Subject: A satellite for aurora research

We are a university institute that studies the aurora. We need one small spinning research satellite, with a stand to keep it on in our entrance hall before launch.

It carries eight instruments. The electric field probes must stand at least 18 m apart on two crossed axes, and at least 10 m apart on a third. Two magnetic sensors must sit at least 2.4 m from the spin axis. The satellite turns at about 10 rpm, and its axis follows the Sun by a degree a day. The load is 130 W at its peak and 75 W in the mean, at 28 V, with up to 30 minutes of shadow in every 100.

We fly as a passenger: at most 320 kg, within a 2.8 m circle, 1.25 m above the separation plane and 0.3 m below it. The launcher's V flange is 452 mm across, 4 mm thick at the tip, with 15 degree flanks. Expect 8 g of thrust along the axis and 2 g across. Every mounted unit needs a first mode above 100 Hz. The mass centre must lie within 2 mm of the spin axis, and the principal axis within 0.5 degrees.

We supply two solid motors, 340 x 580 mm (38 kg) and 185 x 400 mm (10 kg). The second fires half an orbit after the first, to raise the orbit's other side.

The stand may be 600 mm across. The hall has six M12 floor anchors on a 310 mm circle, and a hoist with four M10 eye bolts. Our staff must reach all sides from one spot. The rim needs removable protection that takes a visitor leaning with 300 N, and 100 kg on it must not tip the stand.

Structure, mechanisms and stand should cost under 1.5 million euros. Your shop will be the usual one for this trade: machining, sheet work, welding, bonding, printing and a clean room, with suppliers for castings, forgings, mouldings, extrusions, composites and plating.

**Design reasoning**

**What the launch and the Sun ask for**

At 320 kg, 8 g along the axis is 25 kN. 2 g across is 6.3 kN, and with the mass centre taken 0.4 m above the separation plane that gives 2.5 kN m at the flange. The circle of 2.8 m is wide and the height is small, so the body wants to be flat.

The axis follows the Sun, which settles where the cells go. A drum 2.2 m across and 0.5 m high, with cells round its side, shows the Sun 0.55 m² when the axis is 30 degrees off, and nothing when it points true. A flat ring from radius 673 to 1,100 mm has 2.4 m² and always faces the Sun. I take the ring, in eight panels. Their strings give 0.58 A each, or 130 W on the 28 V bus. With 30% shadow that is 91 W in the mean, and about 8 W goes in charging, which leaves 83 W. Two batteries of 22 cells, 26.4 V and 7 Ah each, hold 370 Wh; half an hour at 75 W takes a tenth of it.

**A tube between two motors**

The satellite spins, so its axis stays put in space while its path reverses in half an orbit. The second motor must therefore push the opposite way. With one nozzle down and one up, nothing has to turn between the burns. Both motors sit on the axis, the large one in the lower ring and the small one in a spun 3 mm dish on top.

Around them goes a tube of 430 mm with a 2 mm wall. Four posts would be simpler, but they would load the clamped V flange at four points, and it wants an even load. In the tube, 25 kN gives 9 MPa and 2.5 kN m another 9 MPa, little even for welded 6061. The end rings are turned from forged rings, then bonded and riveted on after the ribs are welded, so their seats stay true. At the flange the bending pulls with 16 N/mm. A band at 5 kN on 15 degree flanks, with friction of 0.15, clamps with about 25 N/mm.

Four upright webs and two decks carry everything else. They are 25 mm sandwich: 0.8 mm aluminium skins on honeycomb. The skins alone, laid together, would have less than a five-hundredth of that bending stiffness. A moulded carbon body would save mass, but its moulds would serve one satellite, and the price won't bear that. Flat panels need only a laser, a press and glue. Sawn angles join them, with M5 screws in potted inserts.

**Eighteen metres from a two-metre disc**

A stiff arm to a probe 10 m out, folded into links of 0.95 m, would need about ten hinges, and there are six arms. Spin does the job instead: each probe is a 60 mm sphere on a 2.2 mm cable, pulled outward as it turns. At 10 rpm a sphere of 0.13 kg at 10.6 m pulls with 1.5 N. The deployer only has to let go slowly.

A worm gear motor of 1 N m drives the spool through 18 and 90 teeth. At a wire radius of 53 mm and 80% efficiency it holds 75 N. At 8 rpm it pays out 9 mm/s, so 9.7 m takes 18 minutes. The worm locks itself, so there is no separate brake. Three layers on the 100 mm drum already hold 10 m. A keeper round the winding leaves gaps narrower than the wire, so a slack turn can't reach the gears. All six units are alike, each in a case milled in one with its foot.

The magnetic sensors need a known direction, so they get stiff booms. From a root at the lower deck's edge a stowed link has 1.35 m to the edge of the envelope, which would put its sensor only 2.1 m out, so a single link won't do. Two carbon tubes, 25 x 22 mm, fold side by side. One hinge serves root and elbow, with only the spring's legs set differently. Its spring has about 0.8 N m per radian and is still wound by 105 degrees when open, which leaves 1.5 N m. I estimate that spin and drag take 0.52 N m at the elbow at 20 rpm, a factor of 2.9. A viscous damper slows each hinge and a plunger latches it. Two pyrotechnic pin pullers hold each folded boom.

**Spinning up, and following the Sun**

Two rockets of 100 N s at radius 860 mm give 172 N m s. That is 19.5 rpm for an inertia of 84.5 kg m². The four long probes alone add 4 x 0.13 x 10.6² = 58 kg m², and with the wires and booms the inertia about doubles, which brings the spin to 10 rpm. Gas jets would need tanks and valves for a job done once.

After that, coils push against the Earth's field. Turning 172 N m s by a degree a day takes 0.035 mN m. The precession coil, 400 turns at 0.45 A on a mean radius of 405 mm, gives 93 A m², or nearly 3 mN m in 30 µT. Two coils on the webs trim the spin rate. Two loops of silicone oil damp wobble.

**Boxes, heads and wires**

The 42 boards of the instruments and system units share one outline and stack in milled trays; ten boxes use three tray shapes. Sensor heads stand on their own flanges or on bent sheet brackets, the heavy ones with welded cheeks for stiffness. Screws that fly are A4 stainless.

The harness runs round the tube through lined holes in the webs. Boom cables pass each hinge along its axis, where they only twist. Firing lines are cables of their own, through an arming plug.

I buy the cells, carbon tubes, hinge dampers, pin pullers, gear motors, slip rings, bearings and inert dummies.

**Standing in a hall**

A crossed roller bearing in the stand's base lets the satellite be turned by hand. Free on a 540 mm base, the 340 kg that I budget for satellite, stand and guard would tip under 340 x 0.27 / (1.287 - 0.27) = 90 kg on the rim, so the floor anchors are needed. The guard is a 30 mm tube in two halves on eight plates. Its inside is at radius 1,272 mm, outside the folded elbows at 1,236 mm.

Loaded motors, rockets and pin pullers can't stand among visitors. In the hall, inert dummies of the same outline, weight and mass centre take their places, and those of the pullers hold the booms with locked pins; the live ones go in at the launch site.

**Putting it together**

Tube, lower deck and webs come first, then boxes and heads. The upper deck is built on the bench and set on, followed by solar panels, deployers and booms. The dummies of motors, rockets and pin pullers follow, from outside, and come out the same way. Then the satellite is balanced. The guard comes off with the booms stowed.

**Check against the brief**

- Probe spans: met, 21.2 m and 11.2 m. Magnetic sensors: met, 2.69 m from the axis.
- Envelope: met, 2.47 m across the elbows, 1.10 m above the plane and 0.25 m below it, both at the antennas.
- Launcher's flange: met, 452 mm across, 4 mm at the tip, with 15 degree flanks.
- Eight instruments: met, each has its box on a web.
- Small motor: open. I drew 380 mm of case and throat, and beyond it an exit cone 235 mm long and 230 mm wide; you gave 185 x 400 mm. Only 21 mm lie between the motors, so I need its drawing.
- Mass: about 279 kg by estimate, to be weighed. With stand and guard that makes 339 kg, of the 340 kg I budget for the lot.
- Launch loads: the tube holds, and so does the flange, which thrust presses shut; a pull of 8 g would need a tighter band. The rest is to be tested.
- First modes: to be tested. I estimate 134 Hz for the deployers and 113 to 115 Hz for the braced heads, on a rigid deck. The real deck will take some of that. The stowed booms, antennas, boxes and batteries have no estimate yet. Before release all these modes must be worked out with the deck's give, and any unit under 100 Hz stiffened.
- Power: to be tested. The mean has 8 W to spare; the peak takes all that the array gives. The battery heaters need up to 16 W in the cold, and cells age. If your 75 W leaves the heaters out, the mean falls 8 W short and the strings must give more; please tell me which it is.
- Spin and Sun following: coil torque is ample; 10 rpm is to be confirmed by measured inertia.
- Balance: 21 brass plates should bring it within 1 mm and 0.3 degrees; to be measured.
- Stand: met, 540 mm, turnable, on the given anchors. The hoist's threads are in the upper ring.
- Leaning with 300 N: met. The worst place is a seam without a web, where two angles see 300 N x 0.652 m at the upper deck's last screws, or 54 MPa of 276.
- 100 kg on the rim: met, the anchored stand doesn't tip. About the base's edge the load has 1,000 N m and the weight 900; the far anchors, 0.4 m from that edge, hold the rest with about 250 N. The guard is no seat. Someone may still sit on it, so the parts bear 981 N at such a seam even if the panels give no help. Angles of 30 x 30 x 3 mm would see 484 MPa; these are 40 mm deep and 5 mm thick, and see 175. The angles lever on screws 200 mm apart, which pulls each of the deck's last two inserts with (981 x 0.652 / 0.2 + 981) / 2 = 2,090 N. Alone, an insert would shear the honeycomb round it at 2.0 MPa, and such honeycomb bears about 1.5. A strap on top of the deck joins the two and brings that to 1.2 MPa, with no core counted toward the deck's near edge. The guard's plates see 981 N x 0.262 m at their outer screws: 107 MPa of 193 at 10 mm thick, where 6 mm would see 296.
- Cost: not costed, so the 1.5 million euros stay open until all pieces are priced. Flat panels, sawn angle, one hinge, one deployer and shared trays serve it.

Other trade-offs: the boom springs are sized for weightlessness, so ground tests need the links' weight carried. Pin pullers are renewed after each firing. The cells are potted, so a battery is changed whole.

design.py (build123d, millimetres) builds the pieces and their assembly, and ends with product, the parts list, where each made piece names the folder of its shop programs. Its other words: bodies: what moves as one, the first standing still; joins: how the copies of a body hold; joints: a tree, each at 0 in the pose drawn; stops: copies that meet at the end of a range; couples: gears, screws, belts and cables; followers: pushed along until they touch; springs: their two ends; cables: drawn only; order: each copy with the way it comes from, and how far; show: about six seconds of the product at work; yearly: how many are made in a year; spec: the ratings, loads, sizes and flows of such a product; drives: what moves each axis; tools: tool points with their payload. Part 1 of 5:

FILE: design.py
"""The spinning aurora satellite, with its booms stowed, on its display pedestal.

The spin axis is z and the four webs lie along x and y. Azimuths run from +x toward +y.
"""

import math

from build123d import *


# ---------------------------------------------------------------- sizes

# Fasteners: ISO 4762 head diameter and key, ISO 4032 / 4035 across flats, coarse pitch, clearance hole
HEAD = {3: (5.5, 2.5), 4: (7, 3), 5: (8.5, 4), 6: (10, 5), 8: (13, 6)}
FLATS = {5: 8, 10: 16, 12: 18, 16: 24}
LOCK_NUT_H = {5: 4.7}  # ISO 7040
PITCH = {3: 0.5, 4: 0.7, 5: 0.8, 6: 1, 8: 1.25, 10: 1.5}
CLEAR = {3: 3.4, 4: 4.5, 5: 5.5, 6: 6.6, 8: 9, 10: 10.5}
BARREL_L, BARREL_PITCH = 24, 0.5  # of the M5 sensors
PLUNGER_D, PLUNGER_L, PLUNGER_OUT, PLUNGER_STROKE = 2.5, 6, 1, 1.5  # of a separation switch
SOCKET_STEM = 11
RIVET_D, RIVET_GRIP, RIVET_HEAD, RIVET_HEAD_H = 4, 6, 7, 2.4
CLINCH_D, CLINCH_H, CLINCH_HOLE, CLINCH_SHANK = 11, 4, 8.7, 0.9  # self-clinching nut M6
BOND, SOFT_BOND = 0.1, 0.3  # play of a bonded seat, on the diameter; the wider one lets unlike materials shrink apart
SET_SCREW_L = 20  # M6, in the hinges and the boom brackets
LEAD_IN, BEND_RADIUS = 0.5, 1.5
RELIEF_W, RELIEF_DEPTH = 3, 1.1  # behind a thread of pitch 1.5
STUD_DEPTH, LONGEST_SCREW = 12, 120

# Pedestal
BASE_D, BASE_H, SKIRT_T, BASE_T, BASE_BORE = 540, 66, 3, 10, 160
SLEW_BORE, SLEW_D, SLEW_H, SLEW_TRACK, SLEW_ROLLER = 90, 210, 25, 147.5, 10  # turntable bearing
SLEW_INNER_PCD, SLEW_OUTER_PCD, SLEW_SCREWS, SLEW_SINK = 112, 187, 12, 8.6
HUB_D, HUB_BORE, HUB_PILOT = 130, 60, 4
TABLE_D, TABLE_Z, TABLE_T = 520, 70, 12
HAND_HOLE, HAND_HOLE_R, HAND_HOLE_AZIMUTH = 110, 125, 30
ANCHOR_HOLE, ANCHOR_PCD, ANCHORS = 14, 310, 6  # for M12 floor anchors
POST_D, POST_R, POSTS, POST_THREAD = 25, 235, 8, 24
STAND_Z, STAND_FLANGE, STAND_PILOT, STAND_BORE_R = 430, 10, 30, 200
PILOT_LAND, PILOT_TAPER, PILOT_PLAY = 5, 8, 0.2  # a short land centres the satellite and can't wedge

# Separation joint: V flanges and band of 38 x 20 with 4 mm wings at 30 degrees included
SEPARATION_Z, V_R, V_TIP, V_SLOPE = 470, 226, 4, 15
BAND_H, BAND_T, BAND_R, BAND_GROOVE_R, BAND_GAP = 38, 20, 220, 228, 2
LUG_L, LUG_H, LUG_R, LUG_OUT, BAND_OPENS = 25, 24, 252, 264, 250
BAND_BOLT_L = 60

# Central tube
TUBE_R, SHELL_T, RING_BORE_R, RING_FLANGE_R, RING_FLANGE_T, RING_SPIGOT, RING_BOND = 215, 2, 209, 248, 8, 25, 0.2
SHELL_Z, SHELL_TOP, RING_SCREW_R, RING_SCREWS, RIVETS, RIVET_EDGE = 600, 1140, 235, 8, 16, 16
HOIST_FLANGE_T, HOIST_R, HOIST_THREAD, DOWEL_AZIMUTH = 16, 232, 10, 45  # four threads for DIN 580 M10 eye bolts
RIB_W, RIB_T, RIB_Z, RIB_L, RIB_HOLE_R, RIB_HOLES = 40, 4, 650, 465, 238, (35, 235, 435)
SWITCH_Z, SWITCH_AZIMUTHS = 494, (45, 225)
TUBE_VENT, TUBE_VENT_Z, TUBE_VENT_AZIMUTHS = 12, (SHELL_TOP - SHELL_Z) / 2, range(45, 360, 90)  # between the webs
IGNITER_AZIMUTH, IGNITER_HOLE, IGNITER_D = 135, 10, 16
LARGE_IGNITER, SMALL_IGNITER, SMALL_LEAD_R = (100, 530), (68, 1200), 257  # radius and height of the socket's mouth

# Solid motors
LARGE_D, LARGE_L, LARGE_CENTRE, LARGE_EXIT, LARGE_THROAT = 340, 580, 137, 200, -68
LARGE_PILOT_R, LARGE_FLANGE_R, LARGE_SCREW_R, LARGE_SCREWS, LARGE_FLANGE_T, LARGE_SEAT_T = 176, 196, 186, 12, 12, 12
SMALL_D, SMALL_L, SMALL_FLANGE_R, SMALL_SCREW_R, SMALL_SCREWS, SMALL_FLANGE_T = 185, 400, 112, 103, 8, 10
NECK_D, NOZZLE_Z, NOZZLE_TOP, NOZZLE_ROOT, NOZZLE_MOUTH, NOZZLE_WALL = 96, 1280, 1515, 116, 230, 5
CONE_T, CONE_FLOOR_R, CONE_RIM_R, CONE_R, CONE_DEPTH, CONE_BEND, CONE_SCREW_R = 3, 125, 205, 300, 35, 15, 284

# Sandwich panels: aluminium skins on honeycomb, with potted inserts
PANEL, DECK_SKIN, SOLAR_SKIN, INSERT_D = 25, 0.8, 0.5, 14
TOP, UPPER_R, UPPER_BORE_R = 1200, 665, 265
DECK, LOWER_R, LOWER_BORE_R, DECK_SEAM = 610, 700, 217, 1
RIM_T, RIM_GAP, DECK_RIM, BORE_RIM = 4, 0.2, (656, 16), (UPPER_BORE_R, 10)  # inner radius and width of the strips along the upper deck's edges
SOLAR_R, SOLAR_BORE_R, SOLAR_SEAM, SECTORS = 1100, 673, 8, 8
CELL_W, CELL_PITCH, CELL_T, CELL_FILM, CELL_MARGIN = 40, 44, 0.6, 0.2, 12
CEILING, FLOOR = TOP - PANEL, DECK - PANEL
WEB_ROOT, WEB_FOOT, WEB_KNEE_Z, WEB_TIP, WEB_TIP_Z, WEB_NOTCH = 220, 690, 680, 1095, 1110, (305, 1155)
WEBS = (0, 90, 180, 270)
SEAMS = [k * 360 / SECTORS for k in range(SECTORS)]
HARNESS_R, HARNESS_Z, HARNESS_HOLE, DROP_R, DROP_HOLE, PLUG_HOLE = 290, 1060, 80, 284, 56, 20
DROPS, SOLAR_LEAD_R, SOLAR_LEAD_HOLE, LINER_WALL = (45, 135, 225, 315), 700, 10, 2
ANGLE, ANGLE_T, ANGLE_HOLE = 30, 3, 18
CLEAT_R, CLEAT_L, CLEAT_HOLES = 265, 420, (65, 355)
OUTRIGGER_R, OUTRIGGER_L, OUTRIGGER_HOLES, GUARD_HOLES = 310, 735, (125, 325, 410, 560), (610, 715)
OUTRIGGER_H, OUTRIGGER_T, DECK_STRAP = 40, 5, (34, 85, 5)  # they bear someone who sits on the guard

# Guard
HOOP_R, HOOP_Z, HOOP_D, HOOP_WALL = 1287, 1145, 30, 2
STANDOFF_W, STANDOFF_T, STANDOFF_R, STANDOFF_KINK, STANDOFF_SLOPE = 200, 10, 905, 1065, 30
STANDOFF_FOOT_W, STANDOFF_FLARE, STANDOFF_SLOT, STANDOFF_SLOT_END = 100, (950, 1030), 38, 1140
HOOP_GAP, STANDOFF_END, HOOP_LUG_R, HOOP_LUG_T, HOOP_LUG_GAP, HOOP_LUG_SCREWS = 0.05, 1262, 1228, 6, 4, ((1244,), (25, 75))

# Wire boom deployer. Its origin is on the spool's axis: x runs outward, y up and z along that axis.
DEPLOYERS = {53: 9700, 98: 4700, 143: 9700, 233: 9700, 278: 4700, 323: 9700}  # azimuth: wire paid out in flight
SPOOL_R, SPOOL_Z, WIRE_Y, WIRE_D, WIRE_L = 745, 1045, -53, 2.2, 15000
CASE_BACK, CASE_FRONT, CASE_LOW, CASE_HIGH, CASE_COVER, CASE_OPEN = -115, 105, -95, 80, -78, 24
CASE_WALL, CASE_FRONT_WALL, CASE_CORNER, CASE_FILLET, CASE_SCREW = 4, 10, 20, 10, 7
BULKHEAD, BULKHEAD_T, CASE_THREAD, MOTOR_PILOT = -31, 4, 12, 11
FOOT_BACK, FOOT_FRONT, FOOT_ROOT, FOOT_BACK_SLOPE, FOOT_FRONT_SLOPE, FOOT_FILLET = -205, -85, 60, 30, 16, 11  # of the case
FOOT_FLANGE, FOOT_WALL, FOOT_POCKET_R, FOOT_THREAD, FOOT_SCREWS = 12, 4, 8.5, 18, ((-190, -140, -98), (-2, -56))
COVER_T = 2
MODULE, PINION_TEETH, SPOOL_TEETH, BACKLASH = 1.5, 18, 90, 0.15
MOTOR_X = -MODULE * (PINION_TEETH + SPOOL_TEETH) / 2
DRUM_D, DRUM_W, WOUND_D, SPOOL_GEAR_W, SPOOL_FLANGE_D, SPOOL_FLANGE_T = 100, 24, 120, 8, 126, 4
COUNT_R, COUNT_HOLES, COUNT_D, WIRE_END_R = 61, 24, 3.2, 53
BEARING_BORE, BEARING_D, BEARING_W, BEARING_LAND, BEARING_Z, BEARING_PRESS = 12, 28, 8, 17, (-19, -7), 0.02  # 6001
SLIP_D, SLIP_W, SLIP_CORE, SLIP_LEAD_Z, AXLE_SLOT, AXLE_SLOT_Z = 44, 13, 24, 9, 5, 6
WELL_D, WELL_Z, WIRE_HOLE, ANCHOR_Y = 88, 6, 4, 38
KEEPER_R, KEEPER_WALL, KEEPER_GAP, KEEPER_FLANGE_R, KEEPER_FLANGE_T, KEEPER_SCREW_R, KEEPER_EXIT = 64, 2, 0.5, 75, 6, 70.5, 20
AXLE_FROM, AXLE_TO, AXLE_FLANGE, AXLE_BORE = -43, 22, 26, 6
PINION_HUB, PINION_HUB_L, PINION_W, SET_SCREW_Z = 16, 8, 9, -26
GEARBOX, GEARBOX_END, GEARBOX_HOLES, MOTOR_D, MOTOR_L = (46, 32, 25), 14.5, ((-25, 8), (-9, 9)), 24.4, 31
MOTOR_SHAFT, MOTOR_SHAFT_L, MOTOR_FLAT = 6, 14, 5.5
DRIVER, DRIVER_X, DRIVER_HOLE, DRIVER_BOSS, BOARD_T = (70, 120), 45, 30, 16, 1.6
BOSS_D, BOSS_THREAD = 8, 9
SOCKET_AT, VENT_D, VENT_Z = (40, -57), 7, SET_SCREW_Z + 0.5
DRIVER_PLUGS = {"supply": (-12, -22), "motor": (-12, 22), "count": (-26, -14), "end": (-26, 14), "probe": (14, 0)}
CUP_D, CUP_DEPTH, CUP_SLOPE, CUP_APEX, CUP_FOOT, CUP_STEM, CUP_STEM_L = 170, 52, 31, 5.5, 50, 16, 20
CUP_BORE, FUNNEL_Z, FUNNEL_SLOPE = 9, 2, 60
PROBE_D, PROBE_STUB, PROBE_STUB_D, PROBE_LAP_D, PROBE_LAP, PREAMP_D = 60, 52, 8, 55, 4, 52
PROBE_ROOM, STUB_BORE, STUB_TIP_D, STUB_LAND, PROBE_SEAM, FERRULE, FERRULE_WASHER = (10, 24), 3, 5, 12, 0.2, (6, 8), (12, 2)

# Boom hinge, the same at root and elbow. Its axis is z; opened, both tubes lie along x at y = -HINGE_OFFSET.
BOOM_D, BOOM_BORE, INNER_TUBE, OUTER_TUBE, SPIGOT_L = 25, 22, 950, 800, 30
HINGE_OFFSET, HINGE_R, HINGE_BAR, HINGE_STOP, FORK_END, TONGUE_END = 25, 28, 28, 32, 46, 44
TONGUE_T, FORK_GAP, FORK_TOP, FORK_UNDER, HINGE_FILLET = 24, 28.2, 22, 25, 9
PIN_D, PIN_FLAT, PIN_FLAT_L, PIN_DRIVE = 8, 3, 7, 12
ARBOR_D, ARBOR_H, ARBOR_CAP, ARBOR_CAP_T, ARBOR_SCREW_R, ROTOR_D, ROTOR_L = 40, 50, 54, 3, 14, 14, 44  # the hinge's damper
BUSH_D, BUSH_L, BUSH_FLANGE, BUSH_FLANGE_T, BUSH_PRESS = 12, 8, 16, 2, 0.04
SPRING_WIRE, SPRING_R, SPRING_PITCH, SPRING_TURNS, SPRING_LEG, SPRING_Z, SPRING_PRELOAD = 3.5, 24, 3.8, 11, 45, 25, 105
PEG_D, LONG_PEG_D, LONG_PEG_L, FORK_PEG, TONGUE_PEG, PEG_DEPTH, PEG_HOLE = 6, 8, 80, -39, 37, 12, 15
CROSS_PIN_D, CROSS_PIN_L, BRACKET_PIN_L, BRACKET_PIN_DEPTH, BRACKET_PIN_HOLE = 5, 30, 50, 17, 21  # they clock every spigot and collar
PIN_SEAT, PEG_SEAT, LONG_PEG_SEAT, CROSS_SEAT, CROSS_GRIP = PIN_D + 0.03, PEG_D - 0.02, LONG_PEG_D - 0.02, CROSS_PIN_D + 0.03, CROSS_PIN_D - 0.02  # reamed
LATCH_D, LATCH_PITCH, LATCH_THREAD, LATCH_PIN, LATCH_TRAVEL, LATCH_AF, LATCH_HEX, LATCH_KNOB, LATCH_KNOBH = 12, 1.5, 20, 6, 6, 14, 7, 25, 24
LATCH_AT, LATCH_HOLE, LATCH_GAP, OPEN_SWITCH = (0, -24), 6.5, 0.5, (-28, -31)
ROOT, BOOM_TILT, ROOT_FOLD, ELBOW_FOLD = (-110, -750, 705), 19, 90, 180
BRACKET_W, BRACKET_T, BRACKET_FOOT, BRACKET_FOOT_T, BRACKET_HOLES = 60, 30, 104, 10, ((-18, 18), (64, 94))
BRACKET_BORE, BRACKET_HEAD = 21.5, 24
TIE_AT, TIE_REACH, TIE_BAR = 420, 160, 28
UPPER_TIE_AT, UPPER_TIE_REACH = 730, 80
TIE_JAW, TIE_NOSE, TIE_LAND, TIE_PLAY, TIE_RELIEF, TIE_FILLET, TIE_PIN, TIE_PIN_GRIP, TIE_STROKE = 12, 10, 28, 0.1, 1, 7, 6, 7, 42
COLLAR_D, COLLAR_W, COLLAR_LUG, COLLAR_REACH, COLLAR_GAP, COLLAR_CORNER, COLLAR_LIP = 32, 20, 8, 33, 0.2, 9, (21.5, 11)
PULLER_D, PULLER_L, PULLER_NOSE = 24, 72, 12
KICKER_D, KICKER_PITCH, KICKER_L, KICKER_THREAD, KICKER_PIN, KICKER_STROKE, KICKER_KEY, KICKER_GAP = 16, 2, 32, 20, 7.5, 5, 5, 0.5  # spring plunger
SENSOR_CAN_D, SENSOR_CAN_L, SENSOR_D, SENSOR_L = 50, 96, 44, 84
KEY_D, KEY_L, SENSOR_KEY_R, CELL_KEY_R = 3, 4, 16, 11.5  # the peg that clocks a sensor in its housing

# Electronics: boards of 212 x 130, each bonded into a milled tray; the trays stack metal on metal
BOARD_L, BOARD_W, BOARD_RIM, TRAY_LIP, LEAD_ROOM = 212, 130, 3, 1.5, 3
TRAY_L, TRAY_W, TRAY_H, TRAY_BASE, TRAY_ROOM, TRAY_CORNER = 224, 142, 25, 10, 16, 9
TRAY_EAR, TRAY_SCREW = 16, (120, 50)
DSUB_W, DSUB_H, DSUB_BACK, DSUB_NOSE, DSUB_ROW, DSUB_PITCH, DSUB_LOCKS = 54, 12.6, 12, 6, 17.4, 2.77, (16, 47.1)
STACK_R, STACK_Z = (350, 510), 800
RADIO_H, RADIO_R, RADIO_AZIMUTHS, RADIO_SOCKET, RADIO_WAY = 30, 480, (128, 163), 30, (30, -131)
SYSTEM_R, SYSTEM_AZIMUTH, SYSTEM_APART = 490, 37, 150
HYBRID, HYBRID_SCREW, HYBRID_PORTS, HYBRID_AT = (100, 60, 16), 42, (-30, -10, 10, 30), (380, 108)
SMA_D, SMA_L = 6.35, 9  # 50 ohm SMA socket

# Batteries of 22 size F cells
CELL_D, CELL_H, CELL_BORE, CELL_STEP, CELL_ROWS, CELL_POLE = 33, 91, 33.3, 36, (6, 5, 6, 5), 8
BLOCK_L, BLOCK_W, BLOCK_H, BLOCK_FLOOR, BLOCK_EAR, BLOCK_EAR_T, BLOCK_SCREW = 222, 136, 60, 4, 20, 8, (122, 50)
BATTERY_R, BATTERY_AZIMUTHS = 615, (62, 118)  # under the lower deck, in the shade, where they balance the sensor heads
HOOD_H, HOOD_WALL, HOOD_POST, HOOD_SCREW_X, HOOD_THREAD, HOOD_LEAD_HOLE = 60, 2, 10, 100, 16, 6
THERMISTOR, THERMISTOR_X, HEATER, HEATER_LEADS = (12, 6, 3), 84, (140, 40, 0.5), (54, 60)
PAD_D, PAD_T, PAD_NECK, PAD_NECK_L, PAD_SEAT = 14, 8, 7.9, 3.5, 8  # insulating bushes, over and under each ear
BLANKET_T, BLANKET_ROOM, BLANKET_HOLE, RADIATOR = 3, 4, 9, (180, 45)
FUSE, FUSE_POSTS, FUSE_POST_H, FUSE_AT = (14, 40, 14), (-14, 14), 5, (10, 45)

# Attitude hardware
COIL_D, COIL_W, COIL_DEPTH, COIL_WALL, COIL_SCREW_R, COIL_AT = 420, 24, 14, 3, 182, (500, 890)
LOOP_R, LOOP_SCREWS, COIL_BUILD, LOOP_BUILD = 400, 4, 12, 10
DAMPER_D, DAMPER_WALL, DAMPER_L, DAMPER_APART, DAMPER_AT = 12, 1.5, 240, 34, (670, 920)
POT, POT_L, POT_EAR, POT_SCREW, POT_FOOT, POT_BORE, POT_ROOM, POT_LID_D, POT_LID_T = 58, 40, 28, 58, 5, 50, 30, 54, 3
FILLER_D, FILLER_L, FILLER_RING = 8, 8, (11.5, 8.2, 1)
ROCKET_D, ROCKET_L, ROCKET_SCREW, ROCKET_AT = 35, 110, 27, (860, 1050)
WEIGHT, LOW_WEIGHT_R = (120, 80, 4), 658
LOW_WEIGHTS = {0: 0, 36: 0, 83: 4, 97: 4, 144: 3, 180: 0, 233: 0, 308: 0}  # azimuth of each pair of inserts under the lower deck: plates on it
HIGH_WEIGHTS = {45: 4, 315: 6}  # the same under the solar panels, counted from the first upper tie bracket

# Sensor heads that are clamped through a bracket
SHEET_T, MOUNT_W, MOUNT_H, MOUNT_FOOT, MOUNT_HOLES = 5, 110, 95, 75, ((32, 15), (58, 36))
HEAD_CHEEK_T, HEAD_CHEEK_TOE, HEAD_CHEEK_BACK = 3, 14, 1
ION_SHEET_T, ION_MOUNT_W, ION_FOOT, ION_HOLES = 6, 130, 150, ((30, 50), (135, 50))
ION_CHEEK_T, ION_CHEEK_DEPTH, ION_CHEEK_KNEE, ION_CHEEK_TOE = 5, 25, 96, 14
CAN_D, CAN_L, CAN_WALL, NOSE_D, NOSE_L, NOSE_PITCH, LENS_D, LENS_T = 100, 115, 6, 80, 16, 1.5, 50, 14
BAFFLE_D, BAFFLE_L, BAFFLE_MOUTH, DRUM_HEAD_D, DRUM_HEAD_L = 130, 80, 116, 130, 55
CAN_SHOULDER, DRUM_ROOM, DRUM_ENTRANCE, ION_DOME_T, ION_ENTRANCE = 10, 47, 10, 5, 20
LENS_R, LENS_STOP, SHIM_T, DETECTOR_L, CAMERA_VENT, CAMERA_VENT_Z = 54.9, 30, 1, 95, 4, -30
PARTICLE_EXIT, ELECTRODE_LEAD_R, ELECTRODE_LEAD_HOLE, INSULATOR_RING, RING_SEAT = 10, 21, 4, (64, 52, 6), 2
ELECTRODE_D, ELECTRODE_FLANGE, ELECTRODE_WALL, ELECTRODE_WEB, ELECTRODE_WAYS = 56, 3, 4, 2, 6
DRUM_FILTER = dict(length=28, bore=24, way_d=6, way_r=8.5)
ION_FILTER = dict(length=132, bore=48, way_d=10, way_r=18.5)
ION_THREAD, ION_LAP = 145, 15
ION_RING_D, ION_RING_L, ION_DOME_D, ION_DOME_L, ION_SLOPE, ION_MOUNT_H = 155, 45, 150, 115, 35, 145
CAMERAS, ION_HEAD = ((-82, -640), (108, -640)), (-318, -570)
DRUM_HEADS = {"detector": (630, 333), "correlator": (680, 202), "gun": (680, 214)}  # radius, azimuth

# Flanged heads: diameter at the foot and at the top, height, screws, cartridge diameter and height, opening in the top, place
FLANGE_T, FLANGE_W = 4, 16
ANALYSER = dict(foot=160, top=160, height=150, screws=3, core=(148, 56))
DOME = dict(foot=104, top=60, height=100, screws=3, core=(52, 85))
DOME_SKIRT, DOME_ENTRANCE, DOME_ENTRANCE_Z = 25, 25, 50
SUN_SENSOR = dict(foot=45, top=45, height=110, screws=2, core=(30, 90), opening=16)
SUN_GATE = dict(foot=38, top=38, height=97, screws=2, core=(30, 90), opening=16)
ANTENNA_FOOT = dict(foot=58, top=58, height=90, screws=3, core=(30, 80))
MAST = dict(foot=64, top=44, height=155, screws=3, core=(30, 90), opening=10)
SUN_WINDOW, SUN_WINDOW_DROP = 10, 30
HEMISPHERE_R, HEMISPHERE_GAP, HEMISPHERE_WALL, HEMISPHERE_ROOM, HEMISPHERE_Z, HEMISPHERE_RING, ANALYSER_MOUTH = 60, 4, 5, 50, 62, (114, 104, 8), 50
HEMISPHERE_VENT, HEMISPHERE_VENT_SLOPE = 2, 15
ANALYSER_SPACER, ANALYSER_SCREW_R, ANALYSER_THREAD, ANALYSER_HAT = (8, 4.3, 15), 62, 18, 60
ANALYSER_AT, DOME_AT, SUN_SENSOR_AT, SUN_GATE_AT, MAST_AT = (595, 220), (590, 288), (407, 341), (496, 335), (370, 58)
ANTENNA_AT, LOWER_ANTENNA_AT = (577, 206), (650, 331)
RADOME_L, RADOME_FOOT, RADOME_TOP, RADOME_GRIP = 276, 56, 44, 60
RADOME_BORE, RADOME_DEPTH, RADOME_THREAD, RADOME_LAP = 25, 230, 45, 15
MAST_WHIP, RADIAL, RADIAL_SLOPE, RADIAL_Z = (10, 104), (5, 130), 45, 135
WHIP_DEPTH, WHIP_THREAD, RADIAL_THREAD = 20, 28, 10
INSULATOR_D, INSULATOR_H, INSULATOR_STEM, INSULATOR_L, INSULATOR_HOLE = 28, 6, 16, 27, 36
TARGET_D, TARGET_H, TARGETS, ARMING_AT = 36, 24, ((480, 214), (582, 15)), (491, 351)
UMBILICAL_AT, PLUG_D, PLUG_H, PLUG_SHELL = (470, 146), 32, 28, (24, 14)
SLANT_W, SLANT_FOOT, SLANT_HOLE, SLANT_SCREW, SLANT = 60, 45, 55, (30, 20), 30
WHIP, WHIP_R, WHIP_AZIMUTHS, STEM_L, WHIP_WAY_R = (18, 200), 600, (15, 165, 195, 345), 22, 525
HORIZON, HORIZON_AT, HORIZON_FOOT, HORIZON_HOLE, HORIZON_BEND, HORIZON_CHEEK_T = (46, 110), (790, 321), 150, 100, 135, 3
MAGNETOMETER, MAGNETOMETER_SCREW, MAGNETOMETERS = (70, 60, 55), 44, ((645, 307), (640, 317))

# Struts from the lower deck to the webs: the tube's length, and how far out it stands
LONG_STRUT, SHORT_STRUT, STRUT_SLOPE, STRUT_D, STRUT_WALL = (390, 515), (280, 575), 30, 20, 1.5
STRUT_END_L, STRUT_END_D, STRUT_PLUG_L, STRUT_TANG, STRUT_TANG_L, STRUT_LUG_L, STRUT_LUG_T = 40, 22, 20, 8, 24, 25, 6

# Harness
SIGNAL_D, POWER_D, LEAD_D, LANE, UNDER_DECK, OPEN_BAY, BEND_RADII = 3, 4, 1.6, 7, 540, 925, 5


# ---------------------------------------------------------------- helpers

UP = (Align.CENTER, Align.CENTER, Align.MIN)
DOWN = (Align.CENTER, Align.CENTER, Align.MAX)
FLIP = Rot(X=180)


def sin(degrees):
    return math.sin(math.radians(degrees))


def cos(degrees):
    return math.cos(math.radians(degrees))


def tan(degrees):
    return math.tan(math.radians(degrees))


def polar(r, azimuth):
    return r * cos(azimuth), r * sin(azimuth)


def circle_of(r, count, start=0):
    return [polar(r, start + 360 * k / count) for k in range(count)]


def grid(xs, ys):
    return [(x, y) for x in xs for y in ys]


def corners(x, y):
    return grid((-x, x), (-y, y))


def level(z):
    return Plane.XY.offset(z)


def outline(*points, plane=Plane.XY):
    """A closed sketch. A third number chamfers that corner; if negative, it rounds it."""
    with BuildSketch(plane) as sketch:
        Polygon(*[p[:2] for p in points], align=None)
        for x, y, size in (p for p in points if len(p) > 2):
            corner = sketch.vertices().sort_by_distance((x, y, 0))[0]
            if size > 0:
                chamfer(corner, size)
            else:
                fillet(corner, -size)
    return sketch.sketch


def section(*points):
    """Half of a round piece's section, as (radius, height)."""
    return outline(*points, plane=Plane.XZ)


def drill(plane, points, d, depth):
    """Holes from the plane inward, in the piece that is being built."""
    with Locations(plane), Locations(*points):
        Cylinder(d / 2, depth, align=DOWN, mode=Mode.SUBTRACT)


def boss(plane, points, d, height):
    with Locations(plane), Locations(*points):
        Cylinder(d / 2, height, align=UP)


def facing(origin, direction):
    return Plane(origin=origin, z_dir=direction)


def spigot(origin, direction, d, length=SPIGOT_L):
    """A round spigot with its lead-in."""
    with Locations(facing(origin, direction)):
        Cylinder(d / 2, length - LEAD_IN, align=UP)
        with Locations((0, 0, length - LEAD_IN)):
            Cone(d / 2, d / 2 - LEAD_IN, LEAD_IN, align=UP)


def ring(outer, inner, height):
    with BuildPart() as part:
        Cylinder(outer / 2, height, align=UP)
        drill(level(height), [(0, 0)], inner, height)
    return part.part


def gear_outline(teeth, z, turn=0):
    """Involute teeth of 20 degrees, with a tooth centred at the angle turn."""
    pitch = MODULE * teeth / 2
    base, root, tip = pitch * cos(20), pitch - 1.25 * MODULE, pitch + MODULE
    involute = lambda r: math.degrees(math.tan(math.acos(base / r)) - math.acos(base / r))
    half = lambda r: 90 / teeth - math.degrees(BACKLASH / 2 / pitch) + involute(pitch) - involute(max(r, base))
    start = max(root, base)
    with BuildLine() as tooth:
        for side in (-1, 1):
            ThreePointArc(*[polar(r, side * half(r)) for r in (start, pitch, tip)])
            if base > root:
                Line(polar(root, side * half(root)), polar(base, side * half(base)))
        Line(polar(tip, -half(tip)), polar(tip, half(tip)))
        Line(polar(root, half(root)), polar(root, 360 / teeth - half(root)))
    with BuildSketch(level(z)) as sketch:
        make_face([edge.rotate(Axis.Z, turn + 360 * k / teeth) for k in range(teeth) for edge in tooth.edges()])
    return sketch.sketch


def bent_strip(path, thickness, plane):
    """The edge of a sheet bent along the path, which is one of its faces; the metal lies to the left.

    All bends have an inside radius of BEND_RADIUS thicknesses.
    """
    ways = [(Vector(*b) - Vector(*a)).normalized() for a, b in zip(path, path[1:])]
    left = [Vector(-w.Y, w.X) for w in ways]
    near, far = [path[0]], [tuple(Vector(*path[0]) + left[0] * thickness)[:2]]
    for k, point in enumerate(path[1:-1]):
        mitre = Vector(*point) + (left[k] + left[k + 1]) * (thickness / (1 + left[k].dot(left[k + 1])))
        outside = ways[k].cross(ways[k + 1]).Z > 0
        near.append((*point, -thickness * (BEND_RADIUS + outside)))
        far.append((mitre.X, mitre.Y, -thickness * (BEND_RADIUS + 1 - outside)))
    far.append(tuple(Vector(*path[-1]) + left[-1] * thickness)[:2])
    return outline(*near, path[-1], *reversed(far), plane=plane)


# ---------------------------------------------------------------- standard parts


def make_screw(d, length):
    """ISO 4762 socket cap screw."""
    head, key = HEAD[d]
    with BuildPart() as screw:
        revolve(section((0, -length), (d / 2, -length, min(0.12 * d, 0.6)), (d / 2, 0), (head / 2, 0), (head / 2, d, d / 10), (0, d)))
        with BuildSketch(level(d)):
            RegularPolygon(key / 2, 6, major_radius=False)
        extrude(amount=-0.55 * d, mode=Mode.SUBTRACT)
    return screw.part


def make_set_screw(d, length):
    """ISO 4026."""
    with BuildPart() as screw:
        revolve(section((0, -length), (d / 2, -length, 0.12 * d), (d / 2, 0), (0, 0)))
        with BuildSketch():
            RegularPolygon(d / 4, 6, major_radius=False)
        extrude(amount=-0.5 * d, mode=Mode.SUBTRACT)
    return screw.part


def make_stud(d, length):
    """Threaded rod."""
    with BuildPart() as stud:
        revolve(section((0, -length), (d / 2, -length, 0.12 * d), (d / 2, 0), (0, 0)))
    return stud.part


def make_thin_nut(d):
    """ISO 4035."""
    with BuildPart() as nut:
        with BuildSketch():
            RegularPolygon(FLATS[d] / 2, 6, major_radius=False)
            Circle(d / 2, mode=Mode.SUBTRACT)
        extrude(amount=d / 2)
    return nut.part


def make_lock_nut(d):
    """ISO 7040."""
    with BuildPart() as nut:
        with BuildSketch():
            RegularPolygon(FLATS[d] / 2, 6, major_radius=False)
        extrude(amount=LOCK_NUT_H[d])
        with Locations((0, 0, LOCK_NUT_H[d])):
            Cone(0.47 * FLATS[d], 0.4 * FLATS[d], 0.3 * d, align=UP)
        drill(level(2 * d), [(0, 0)], d, 2 * d)
    return nut.part


def make_peg(length, d=PEG_D):
    """ISO 2338 dowel pin."""
    with BuildPart() as peg:
        revolve(section((0, 0), (d / 2, 0, d / 10), (d / 2, length, d / 10), (0, length)))
    return peg.part


def make_rivet():
    """Solid rivet, as set."""
    with BuildPart() as rivet:
        Cylinder(RIVET_D / 2, RIVET_GRIP, align=DOWN)
        with BuildSketch(Plane.XZ):
            for z, way in ((0, 1), (-RIVET_GRIP, -1)):
                with BuildLine():
                    Polyline((0, z + way * RIVET_HEAD_H), (0, z), (RIVET_HEAD / 2, z))
                    TangentArc((0, z + way * RIVET_HEAD_H), (RIVET_HEAD / 2, z), tangent=(1, 0))
                make_face()
        revolve()
    return rivet.part


def make_clinch_nut():
    with BuildPart() as nut:
        revolve(section((3, -CLINCH_SHANK), (CLINCH_HOLE / 2, -CLINCH_SHANK), (CLINCH_HOLE / 2, 0), (CLINCH_D / 2, 0), (CLINCH_D / 2, CLINCH_H), (3, CLINCH_H)))
    return nut.part


def make_insert(bore=5):
    """Potted panel insert, tapped M5 from both faces, or plain."""
    return ring(INSERT_D, bore, PANEL)


def make_barrel_sensor():
    """An M5 barrel that looks along +z from its tip."""
    with BuildPart() as sensor:
        Cylinder(2.5, BARREL_L, align=DOWN)
    return sensor.part


def make_separation_switch():
    """An M5 barrel with a changeover contact in it, which needs no supply."""
    with BuildPart() as switch:
        Cylinder(2.5, BARREL_L, align=DOWN)
        drill(level(0), [(0, 0)], PLUNGER_D + 0.06, PLUNGER_L)
    return switch.part


def make_switch_plunger():
    """Its rounded tip is at the origin."""
    with BuildPart() as plunger:
        Cylinder(PLUNGER_D / 2, PLUNGER_L, align=DOWN)
        fillet(plunger.edges().sort_by(Axis.Z)[-1], 0.4 * PLUNGER_D)
    return plunger.part


def make_socket():
    """Keyed circular panel socket on an M12 x 1 stem."""
    with BuildPart() as socket:
        with BuildSketch():
            RegularPolygon(8.5, 6, major_radius=False)
        extrude(amount=3)
        boss(level(-SOCKET_STEM), [(0, 0)], 12, SOCKET_STEM + 12)
        with Locations((5.5, 0, 12)):
            Box(2, 2, 6, align=DOWN, mode=Mode.SUBTRACT)
    return socket.part


# ---------------------------------------------------------------- pedestal


def make_base_plate():
    """It is anchored to the floor, since one adult's weight on the guard would tip the base. Each anchor is tightened through the turntable's hand hole."""
    with BuildPart() as plate:
        Cylinder(BASE_D / 2 - SKIRT_T, BASE_T, align=UP)
        drill(level(BASE_T), [(0, 0)], BASE_BORE, BASE_T)
        drill(level(BASE_T), circle_of(SLEW_OUTER_PCD / 2, SLEW_SCREWS), 8, BASE_T)
        drill(level(BASE_T), circle_of(ANCHOR_PCD / 2, ANCHORS), ANCHOR_HOLE, BASE_T)
    return plate.part


def make_base_skirt():
    return ring(BASE_D, BASE_D - 2 * SKIRT_T, BASE_H)


def make_slewing_outer_ring():
    r, vee, middle = SLEW_TRACK / 2 + 0.25, SLEW_ROLLER * 0.707, SLEW_H / 2
    with BuildPart() as race:
        revolve(section((r, 0), (SLEW_D / 2, 0, 1), (SLEW_D / 2, SLEW_H, 1), (r, SLEW_H), (r, middle + vee), (r + vee, middle), (r, middle - vee)))
        with Locations((0, 0, SLEW_H)), PolarLocations(SLEW_OUTER_PCD / 2, SLEW_SCREWS):
            CounterBoreHole(CLEAR[8] / 2, 7, SLEW_SINK)
    return race.part


def make_slewing_inner_ring():
    r, vee, middle = SLEW_TRACK / 2, SLEW_ROLLER * 0.707, SLEW_H / 2
    rollers = (r - 0.25, middle - vee), (r, middle - vee), (r + vee, middle), (r, middle + vee), (r - 0.25, middle + vee)
    with BuildPart() as race:
        revolve(section((SLEW_BORE / 2, 0, 1), (r - 0.25, 0), *rollers, (r - 0.25, SLEW_H), (SLEW_BORE / 2, SLEW_H, 1)))
        drill(level(SLEW_H), circle_of(SLEW_INNER_PCD / 2, SLEW_SCREWS), 8, SLEW_H)
    return race.part


HUB_H = TABLE_Z - BASE_T - SLEW_H


def make_table_hub():
    pilot = SLEW_BORE / 2 - 0.03
    with BuildPart() as hub:
        revolve(section((HUB_BORE / 2, -HUB_PILOT), (pilot, -HUB_PILOT, LEAD_IN), (pilot, 0), (HUB_D / 2, 0, LEAD_IN),
                        (HUB_D / 2, HUB_H, LEAD_IN), (HUB_BORE / 2, HUB_H)))
        drill(level(HUB_H), circle_of(SLEW_INNER_PCD / 2, SLEW_SCREWS), CLEAR[8], HUB_H)
    return hub.part


POST_HOLES = circle_of(POST_R, POSTS, 180 / POSTS)
POST_L = STAND_Z - TABLE_Z - TABLE_T


def make_turntable():
    with BuildPart() as table:
        Cylinder(TABLE_D / 2, TABLE_T, align=UP)
        drill(level(TABLE_T), [polar(HAND_HOLE_R, HAND_HOLE_AZIMUTH)], HAND_HOLE, TABLE_T)
        drill(level(TABLE_T), circle_of(SLEW_INNER_PCD / 2, SLEW_SCREWS) + POST_HOLES, CLEAR[8], TABLE_T)
    return table.part


def make_post():
    with BuildPart() as post:
        Cylinder(POST_D / 2, POST_L, align=UP)
        drill(level(POST_L), [(0, 0)], 8, POST_THREAD)
        drill(facing((0, 0, 0), (0, 0, -1)), [(0, 0)], 8, POST_THREAD)
    return post.part


def wing(r):
    """Thickness of one V flange at that radius."""
    return V_TIP + (V_R - r) * tan(V_SLOPE)


def pilot_radius(z):
    return RING_BORE_R - PILOT_PLAY - (z - PILOT_LAND) * tan(PILOT_TAPER)


def make_stand_ring():
    """The pedestal's copy of the launcher's ring, without its bolt cutters and push-off springs; z = 0 is the separation plane."""
    foot, land = STAND_Z - SEPARATION_Z, pilot_radius(PILOT_LAND)
    with BuildPart() as stand:
        revolve(section((STAND_BORE_R, foot), (RING_FLANGE_R, foot), (RING_FLANGE_R, foot + STAND_FLANGE), (TUBE_R, foot + STAND_FLANGE),
                        (TUBE_R, -wing(TUBE_R)), (V_R, -V_TIP), (V_R, 0), (land, 0), (land, PILOT_LAND), (pilot_radius(STAND_PILOT), STAND_PILOT, 1),
                        (STAND_BORE_R, STAND_PILOT)))
        drill(level(foot + STAND_FLANGE), POST_HOLES, CLEAR[8], STAND_FLANGE)
    return stand.part


BAND_SECTION = [(BAND_R, -BAND_H / 2), (BAND_R + BAND_T, -BAND_H / 2), (BAND_R + BAND_T, BAND_H / 2), (BAND_R, BAND_H / 2),
                (BAND_R, wing(BAND_R)), (BAND_GROOVE_R, wing(BAND_GROOVE_R)), (BAND_GROOVE_R, -wing(BAND_GROOVE_R)), (BAND_R, -wing(BAND_R))]
LUG_Y = round((BAND_R + BAND_T) * sin(BAND_GAP)) + 1


def make_band_half():
    """Runs from the +x axis toward +y; it sits turned by BAND_GAP."""
    with BuildPart() as band:
        revolve(section(*BAND_SECTION), revolution_arc=180 - 2 * BAND_GAP)
    return band.part


def band_lug(hole):
    with BuildPart() as lug:
        with BuildSketch():
            with Locations((BAND_R, LUG_Y)):
                Rectangle(LUG_OUT - BAND_R, LUG_L, align=Align.MIN)
            Circle(BAND_R + BAND_T, mode=Mode.SUBTRACT)
        extrude(amount=LUG_H / 2, both=True)
        drill(facing((LUG_R, LUG_Y + LUG_L, 0), (0, 1, 0)), [(0, 0)], hole, LUG_L)
    return lug.part


def make_plain_lug():
    return band_lug(CLEAR[8])


def make_tapped_lug():
    return band_lug(8)


# ---------------------------------------------------------------- central tube and motors

RING_HOLES = circle_of(RING_SCREW_R, RING_SCREWS, 180 / RING_SCREWS)
CONE_HOLES = circle_of(CONE_SCREW_R, RING_SCREWS, 180 / RING_SCREWS)
LARGE_HOLES = circle_of(LARGE_SCREW_R, LARGE_SCREWS)
SMALL_HOLES = circle_of(SMALL_SCREW_R, SMALL_SCREWS)
HOIST_HOLES, DOWEL_HOLES = circle_of(HOIST_R, 4), circle_of(HOIST_R, 2, DOWEL_AZIMUTH)
SPIGOT_R = TUBE_R - SHELL_T - RING_BOND
RIVET_AZIMUTHS = [(k + 0.5) * 360 / RIVETS for k in range(RIVETS)]
RIVET_HOLE, RIVET_ROWS = RIVET_D + 0.1, (SHELL_Z + RIVET_EDGE, SHELL_TOP - RIVET_EDGE)
CONE_FLOOR, LARGE_SEAT = CEILING - CONE_DEPTH, FLOOR - LARGE_SEAT_T


def drill_wall(azimuths, z, d):
    """Radial holes through the tube's wall."""
    for azimuth in azimuths:
        drill(facing((*polar(TUBE_R + 1, azimuth), z), polar(1, azimuth)), [(0, 0)], d, 10)


def make_lower_ring():
    """The satellite's half of the separation joint, with seats for the lower deck and, from below, the large motor."""
    seat, shell, motor = FLOOR - SEPARATION_Z, SHELL_Z - SEPARATION_Z, LARGE_SEAT - SEPARATION_Z
    under = seat - RING_FLANGE_T
    with BuildPart() as lower:
        revolve(section((RING_BORE_R, 0, 1), (V_R, 0), (V_R, V_TIP), (TUBE_R, wing(TUBE_R)), (TUBE_R, under), (RING_FLANGE_R, under),
                        (RING_FLANGE_R, seat), (TUBE_R, seat), (TUBE_R, shell), (SPIGOT_R, shell), (SPIGOT_R, shell + RING_SPIGOT, 1),
                        (RING_BORE_R, shell + RING_SPIGOT), (RING_BORE_R, seat), (LARGE_PILOT_R, seat), (LARGE_PILOT_R, motor, LEAD_IN), (RING_BORE_R, motor)))
        drill(level(seat), RING_HOLES, CLEAR[5], RING_FLANGE_T)
        drill(level(seat), LARGE_HOLES, 6, LARGE_SEAT_T)
        drill_wall(SWITCH_AZIMUTHS, SWITCH_Z - SEPARATION_Z, 5)
        drill_wall([IGNITER_AZIMUTH], LARGE_IGNITER[1] - SEPARATION_Z, IGNITER_HOLE)
        drill_wall(RIVET_AZIMUTHS, RIVET_ROWS[0] - SEPARATION_Z, RIVET_HOLE)
    return lower.part


def make_upper_ring():
    """The satellite is hoisted by its flange, and two dowels place the cone on it; z = 0 is the shell's upper edge."""
    top = CEILING - CONE_T - SHELL_TOP
    with BuildPart() as upper:
        revolve(section((RING_BORE_R, -RING_SPIGOT), (SPIGOT_R, -RING_SPIGOT, 1), (SPIGOT_R, 0), (TUBE_R, 0), (TUBE_R, top - HOIST_FLANGE_T),
                        (RING_FLANGE_R, top - HOIST_FLANGE_T), (RING_FLANGE_R, top), (RING_BORE_R, top, 1)))
        drill(level(top), RING_HOLES, 5, HOIST_FLANGE_T)
        drill(level(top), HOIST_HOLES, HOIST_THREAD, HOIST_FLANGE_T)
        drill(level(top), DOWEL_HOLES, PEG_SEAT, HOIST_FLANGE_T)
        drill_wall(RIVET_AZIMUTHS, RIVET_ROWS[1] - SHELL_TOP, RIVET_HOLE)
    return upper.part


def make_tube_shell():
    """Its vents let the air out from between the two motors during the ascent."""
    with BuildPart() as shell:
        add(ring(2 * TUBE_R, 2 * (TUBE_R - SHELL_T), SHELL_TOP - SHELL_Z))
        for z in RIVET_ROWS:
            drill_wall(RIVET_AZIMUTHS, z - SHELL_Z, RIVET_HOLE)
        drill_wall(TUBE_VENT_AZIMUTHS, TUBE_VENT_Z, TUBE_VENT)
    return shell.part


def make_cable_bush():
    """Lines a hole that a firing lead passes; z = 0 is its flange's seat."""
    r, bore, length = (IGNITER_HOLE - BOND) / 2, SIGNAL_D, TUBE_R - RING_BORE_R + 1
    with BuildPart() as bush:
        revolve(section((bore, -length, LEAD_IN), (r, -length, LEAD_IN), (r, 0), (r + 2, 0), (r + 2, 1.5), (bore, 1.5, LEAD_IN)))
    return bush.part


RIB_R = math.sqrt(TUBE_R**2 - (PANEL / 2) ** 2)


def make_tube_rib():
    with BuildPart() as rib:
        Box(RIB_W, RIB_L, RIB_T, align=Align.MIN)
        drill(level(RIB_T), [(RIB_HOLE_R - RIB_R, y) for y in RIB_HOLES], CLEAR[5], RIB_T)
    return rib.part


SMALL_SEAT = SMALL_D / 2 + 0.5
CONE_FACE = [(SMALL_SEAT, 0), (CONE_FLOOR_R, 0), (CONE_RIM_R, CONE_DEPTH), (CONE_R, CONE_DEPTH)]
CONE_RIM_HOLES = ((RING_HOLES + CONE_HOLES, CLEAR[5]), (HOIST_HOLES, CLEAR[HOIST_THREAD]), (DOWEL_HOLES, PEG_D + 0.1),
                  ([polar(SMALL_LEAD_R, IGNITER_AZIMUTH)], IGNITER_HOLE))


def make_motor_cone():
    """The dish that carries the small motor; z = 0 is its floor's upper face."""
    mitre = CONE_T * math.tan(math.atan2(CONE_DEPTH, CONE_RIM_R - CONE_FLOOR_R) / 2)
    first, floor, rim, last = CONE_FACE
    with BuildPart() as cone:
        revolve(section(first, (*floor, -CONE_BEND), (*rim, -CONE_BEND - CONE_T), last, (CONE_R, CONE_DEPTH - CONE_T),
                        (CONE_RIM_R + mitre, CONE_DEPTH - CONE_T, -CONE_BEND), (CONE_FLOOR_R + mitre, -CONE_T, -CONE_BEND - CONE_T), (SMALL_SEAT, -CONE_T)))
        drill(level(0), SMALL_HOLES, CLINCH_HOLE, CONE_T)
        for holes, d in CONE_RIM_HOLES:
            drill(level(CONE_DEPTH), holes, d, CONE_T)
    return cone.part


def make_large_motor():
    """Spherical solid motor on a skirt, nozzle down. It goes in from below; z = 0 is the flange's seat."""
    r, pilot, throat = LARGE_D / 2, LARGE_PILOT_R - 0.05, LARGE_THROAT
    mouth = LARGE_CENTRE + r - LARGE_L
    with BuildPart() as motor:
        with Locations((0, 0, LARGE_CENTRE)):
            Sphere(r - 1)
        revolve(section((r - 4, LARGE_CENTRE), (r - 4, -LARGE_FLANGE_T), (LARGE_FLANGE_R, -LARGE_FLANGE_T), (LARGE_FLANGE_R, 0), (pilot, 0), (pilot, 6, 1),
                        (r, 6), (r, LARGE_CENTRE)))
        revolve(section((0, 0), (0, throat), (15, throat), (LARGE_EXIT / 2 - 5, mouth), (LARGE_EXIT / 2, mouth), (35, throat), (55, throat + 20), (55, 0)))
        drill(level(0), LARGE_HOLES, CLEAR[6], LARGE_FLANGE_T)
        boss(facing((0, 0, LARGE_IGNITER[1] - LARGE_SEAT), polar(1, IGNITER_AZIMUTH)), [(0, 0)], IGNITER_D, LARGE_IGNITER[0])  # igniter's socket
    return motor.part


SMALL_TOP = NOZZLE_Z - CONE_FLOOR
SMALL_LOW = SMALL_TOP - SMALL_L + 20


def make_small_motor():
    """Case and throat of the small motor. It goes in from above; z = 0 is the flange's seat."""
    r, low, shoulder = SMALL_D / 2, SMALL_LOW, 50
    with BuildPart() as motor:
        revolve(section((0, low), (r, low, -60), (r, 0), (SMALL_FLANGE_R, 0), (SMALL_FLANGE_R, SMALL_FLANGE_T), (r, SMALL_FLANGE_T), (r, shoulder, -35),
                        (NECK_D / 2, shoulder), (NECK_D / 2, SMALL_TOP), (NECK_D / 2 - 8, SMALL_TOP), (12, shoulder + 20), (0, shoulder + 20)))
        drill(level(SMALL_FLANGE_T), SMALL_HOLES, CLEAR[6], SMALL_FLANGE_T)
        boss(level(0), [polar(SMALL_IGNITER[0], IGNITER_AZIMUTH)], IGNITER_D, SMALL_IGNITER[1] - CONE_FLOOR)  # igniter's socket
    return motor.part


def make_exit_cone():
    height = NOZZLE_TOP - NOZZLE_Z
    with BuildPart() as cone:
        revolve(section((NECK_D / 2 - 8, 0), (NOZZLE_ROOT / 2, 0, -3), (NOZZLE_MOUTH / 2 - 4, height - 12), (NOZZLE_MOUTH / 2, height - 12),
                        (NOZZLE_MOUTH / 2, height), (NOZZLE_MOUTH / 2 - NOZZLE_WALL - 1, height)))
    return cone.part


# ---------------------------------------------------------------- panels


def layer(shape, panel, thickness):
    """A skin or a core: the panel's outline with its insert holes and cable ways."""
    with BuildPart() as sheet:
        extrude(shape, amount=thickness, dir=(0, 0, 1))
        drill(level(thickness), [spot for piece in INSERTS for spot in inserts_of(panel, piece).values()], INSERT_D + BOND, thickness)
        for point, d in ways_of(panel):
            drill(level(thickness), [point], d, thickness)
    return sheet.part


def half_deck(outer, inner, side):
    with BuildSketch() as deck:
        Circle(outer)
        Circle(inner, mode=Mode.SUBTRACT)
        with Locations((0, side * (outer + DECK_SEAM / 2))):
            Rectangle(3 * outer, 2 * outer, mode=Mode.INTERSECT)
    return deck.sketch

def sector(margin=0):
    """One solar panel, centred on +x."""
    half = 180 / SECTORS
    apex = (SOLAR_SEAM / 2 + margin) / sin(half)
    with BuildSketch() as panel:
        Circle(SOLAR_R - margin)
        Circle(SOLAR_BORE_R + margin, mode=Mode.SUBTRACT)
        Polygon((apex, 0), (apex + SOLAR_R, -SOLAR_R * tan(half)), (apex + SOLAR_R, SOLAR_R * tan(half)), align=None, mode=Mode.INTERSECT)
    return panel.sketch


def web_outline():
    notch_r, notch_z = WEB_NOTCH
    return outline((WEB_ROOT, DECK), (WEB_FOOT, DECK), (WEB_FOOT, WEB_KNEE_Z), (WEB_TIP, WEB_TIP_Z), (WEB_TIP, CEILING),
                   (notch_r, CEILING), (notch_r, notch_z, -5), (WEB_ROOT, notch_z))


DECK_CORE, SOLAR_CORE = PANEL - 2 * DECK_SKIN, PANEL - 2 * SOLAR_SKIN


def make_solar_skin(thickness=SOLAR_SKIN):
    return layer(sector(), "solar 1", thickness)


def make_upper_front_skin(thickness=DECK_SKIN):
    return layer(half_deck(UPPER_R, UPPER_BORE_R, -1), "upper front", thickness)


def make_upper_back_skin(thickness=DECK_SKIN):
    return layer(half_deck(UPPER_R, UPPER_BORE_R, 1), "upper back", thickness)


def make_lower_front_skin(thickness=DECK_SKIN):
    return layer(half_deck(LOWER_R, LOWER_BORE_R, -1), "lower front", thickness)


def make_lower_back_skin(thickness=DECK_SKIN):
    return layer(half_deck(LOWER_R, LOWER_BORE_R, 1), "lower back", thickness)


def make_coil_web_skin(thickness=DECK_SKIN):
    return layer(web_outline(), "web 0", thickness)


def make_strut_web_skin(thickness=DECK_SKIN):
    return layer(web_outline(), "web 90", thickness)


def make_liner(hole):
    """Closes the honeycomb round a cable way, and keeps the cables off the skins' edges."""
    r = (hole - BOND) / 2
    with BuildPart() as liner:
        revolve(section((r - LINER_WALL, 0, -1), (r, 0), (r, PANEL), (r - LINER_WALL, PANEL, -1)))
    return liner.part


def rim_strip(inner, width):
    """Half a ring of flat bar, bonded along an edge of the upper deck. It sits turned by RIM_GAP."""
    with BuildPart() as rim:
        revolve(section((inner, 0), (inner + width, 0), (inner + width, RIM_T), (inner, RIM_T)), revolution_arc=180 - 2 * RIM_GAP)
    return rim.part


def make_deck_rim():
    return rim_strip(*DECK_RIM)


def make_bore_rim():
    return rim_strip(*BORE_RIM)


def make_solar_cells():
    """Strings of covered cells, side by side on their insulating film."""
    with BuildPart() as cells:
        extrude(sector(CELL_MARGIN / 2), amount=CELL_FILM, dir=(0, 0, 1))
        with BuildSketch(level(CELL_FILM)):
            with Locations((SOLAR_R / 2, 0)), GridLocations(0, CELL_PITCH, 1, 18):
                Rectangle(SOLAR_R, CELL_W)
            add(sector(CELL_MARGIN), mode=Mode.INTERSECT)
        extrude(amount=CELL_T)
    return cells.part


def angle_bar(length, holes, wall=ANGLE_T, height=ANGLE):
    """Lies along x with its heel on that axis: the drilled leg on z = 0, the other against y = 0."""
    with BuildPart() as bar:
        extrude(outline((0, 0), (ANGLE, 0), (ANGLE, wall), (wall, wall), (wall, height), (0, height), plane=Plane.YZ), amount=length / 2, both=True)
        drill(level(wall), [(x - length / 2, ANGLE_HOLE) for x in holes], CLEAR[5], wall)
    return bar.part


def make_cleat():
    return angle_bar(CLEAT_L, CLEAT_HOLES)


OUTRIGGER_DRILLED = sorted({x for hole in OUTRIGGER_HOLES + GUARD_HOLES for x in (hole, OUTRIGGER_L - hole)})


def make_outrigger():
    """Drilled alike from both ends, so that one piece serves on either side of a seam."""
    return angle_bar(OUTRIGGER_L, OUTRIGGER_DRILLED, OUTRIGGER_T, OUTRIGGER_H)


STRAP_HOLES = [(0, side * (PANEL / 2 + ANGLE_HOLE)) for side in (-1, 1)]


def make_deck_strap():
    """Lies on the upper deck over the last two inserts of a seam without a web, so that the outriggers can't pull them out."""
    with BuildPart() as strap:
        Box(*DECK_STRAP, align=UP)
        drill(level(DECK_STRAP[2]), STRAP_HOLES, CLEAR[5], DECK_STRAP[2])
    return strap.part


def make_strut_lug():
    with BuildPart() as lug:
        add(angle_bar(STRUT_LUG_L, [STRUT_LUG_L / 2], STRUT_LUG_T))
        drill(facing((0, 0, ANGLE_HOLE + 2), (0, -1, 0)), [(0, 0)], 5, STRUT_LUG_T)
    return lug.part


STRUT_EYE = ANGLE_HOLE + 2


def make_long_strut():
    return ring(STRUT_D, STRUT_D - 2 * STRUT_WALL, LONG_STRUT[0])


def make_short_strut():
    return ring(STRUT_D, STRUT_D - 2 * STRUT_WALL, SHORT_STRUT[0])


def make_strut_end():
    """The eye is at the origin and the tube lies along +z."""
    r, plug, top = STRUT_END_D / 2, STRUT_D / 2 - STRUT_WALL - BOND / 2, STRUT_END_L + STRUT_PLUG_L
    with BuildPart() as end:
        revolve(section((0, -9), (r, -9, 3), (r, STRUT_END_L, 1), (plug, STRUT_END_L), (plug, top, LEAD_IN), (0, top)))
        with Locations(*[(0, side * (STRUT_TANG / 2 + r), STRUT_TANG_L) for side in (-1, 1)]):
            Box(3 * r, 2 * r, 2 * STRUT_TANG_L, align=DOWN, mode=Mode.SUBTRACT)
        drill(facing((0, r, 0), (0, 1, 0)), [(0, 0)], CLEAR[5], 2 * r)
    return end.part


# ---------------------------------------------------------------- guard


def make_hoop_half():
    """It sits turned by HOOP_GAP, so that the halves end over two standoffs."""
    with BuildPart() as hoop:
        with BuildSketch(Plane.XZ):
            with Locations((HOOP_R, 0)):
                Circle(HOOP_D / 2)
                Circle(HOOP_D / 2 - HOOP_WALL, mode=Mode.SUBTRACT)
        revolve(revolution_arc=180 - 2 * HOOP_GAP)
    return hoop.part


def make_hoop_lug():
    """Welded inside the hoop, two to each standoff; z = 0 is its underside."""
    with BuildPart() as lug:
        with BuildSketch():
            with Locations((HOOP_LUG_R, HOOP_LUG_GAP / 2)):
                Rectangle(HOOP_R - HOOP_LUG_R, (STANDOFF_W - HOOP_LUG_GAP) / 2, align=Align.MIN)
            Circle(HOOP_R - HOOP_D / 2, mode=Mode.INTERSECT)
        extrude(amount=HOOP_LUG_T)
        drill(level(HOOP_LUG_T), grid(*HOOP_LUG_SCREWS), CLEAR[5], HOOP_LUG_T)
    return lug.part


STANDOFF_Z, HOOP_LUG_Z = CEILING - OUTRIGGER_T, HOOP_Z - HOOP_LUG_T / 2
STANDOFF_DROP = STANDOFF_Z - HOOP_LUG_Z
HOOP_HOLES = [(x, side * y) for x, y in grid(*HOOP_LUG_SCREWS) for side in (-1, 1)]
STANDOFF_HOLES = grid([OUTRIGGER_R + x for x in GUARD_HOLES], [side * (PANEL / 2 + ANGLE_HOLE) for side in (-1, 1)])
STANDOFF_PATH = [(STANDOFF_R, 0), (STANDOFF_KINK, 0), (STANDOFF_KINK + STANDOFF_DROP / tan(STANDOFF_SLOPE), -STANDOFF_DROP), (HOOP_R, -STANDOFF_DROP)]


def make_standoff():
    """Its foot is screwed under a pair of outriggers, the slot straddles their legs, and the hoop's lugs are bolted on its end; z = 0 is the foot's upper face."""
    narrow, wide = STANDOFF_FLARE
    side = [(STANDOFF_R, STANDOFF_FOOT_W / 2), (narrow, STANDOFF_FOOT_W / 2), (wide, STANDOFF_W / 2), (HOOP_R, STANDOFF_W / 2)]
    with BuildPart() as plate:
        extrude(bent_strip(STANDOFF_PATH[::-1], STANDOFF_T, Plane.XZ), amount=STANDOFF_W / 2, both=True)
        with BuildSketch():
            Polygon(*[(x, -y) for x, y in side], *side[::-1], align=None)
            Circle(STANDOFF_END, mode=Mode.INTERSECT)
            SlotOverall(2 * STANDOFF_SLOT_END, STANDOFF_SLOT, mode=Mode.SUBTRACT)
        extrude(amount=-50, mode=Mode.INTERSECT)
        drill(level(0), STANDOFF_HOLES, CLEAR[5], STANDOFF_T)
        drill(level(-STANDOFF_DROP), HOOP_HOLES, CLEAR[5], STANDOFF_T)
    return plate.part


# ---------------------------------------------------------------- wire boom deployer

CASE_HOLES = grid((CASE_BACK + CASE_SCREW, CASE_FRONT - CASE_SCREW), (CASE_LOW + CASE_SCREW, CASE_HIGH - CASE_SCREW))
MOTOR_HOLES = [(MOTOR_X + across, along) for along, across in grid(*GEARBOX_HOLES)]
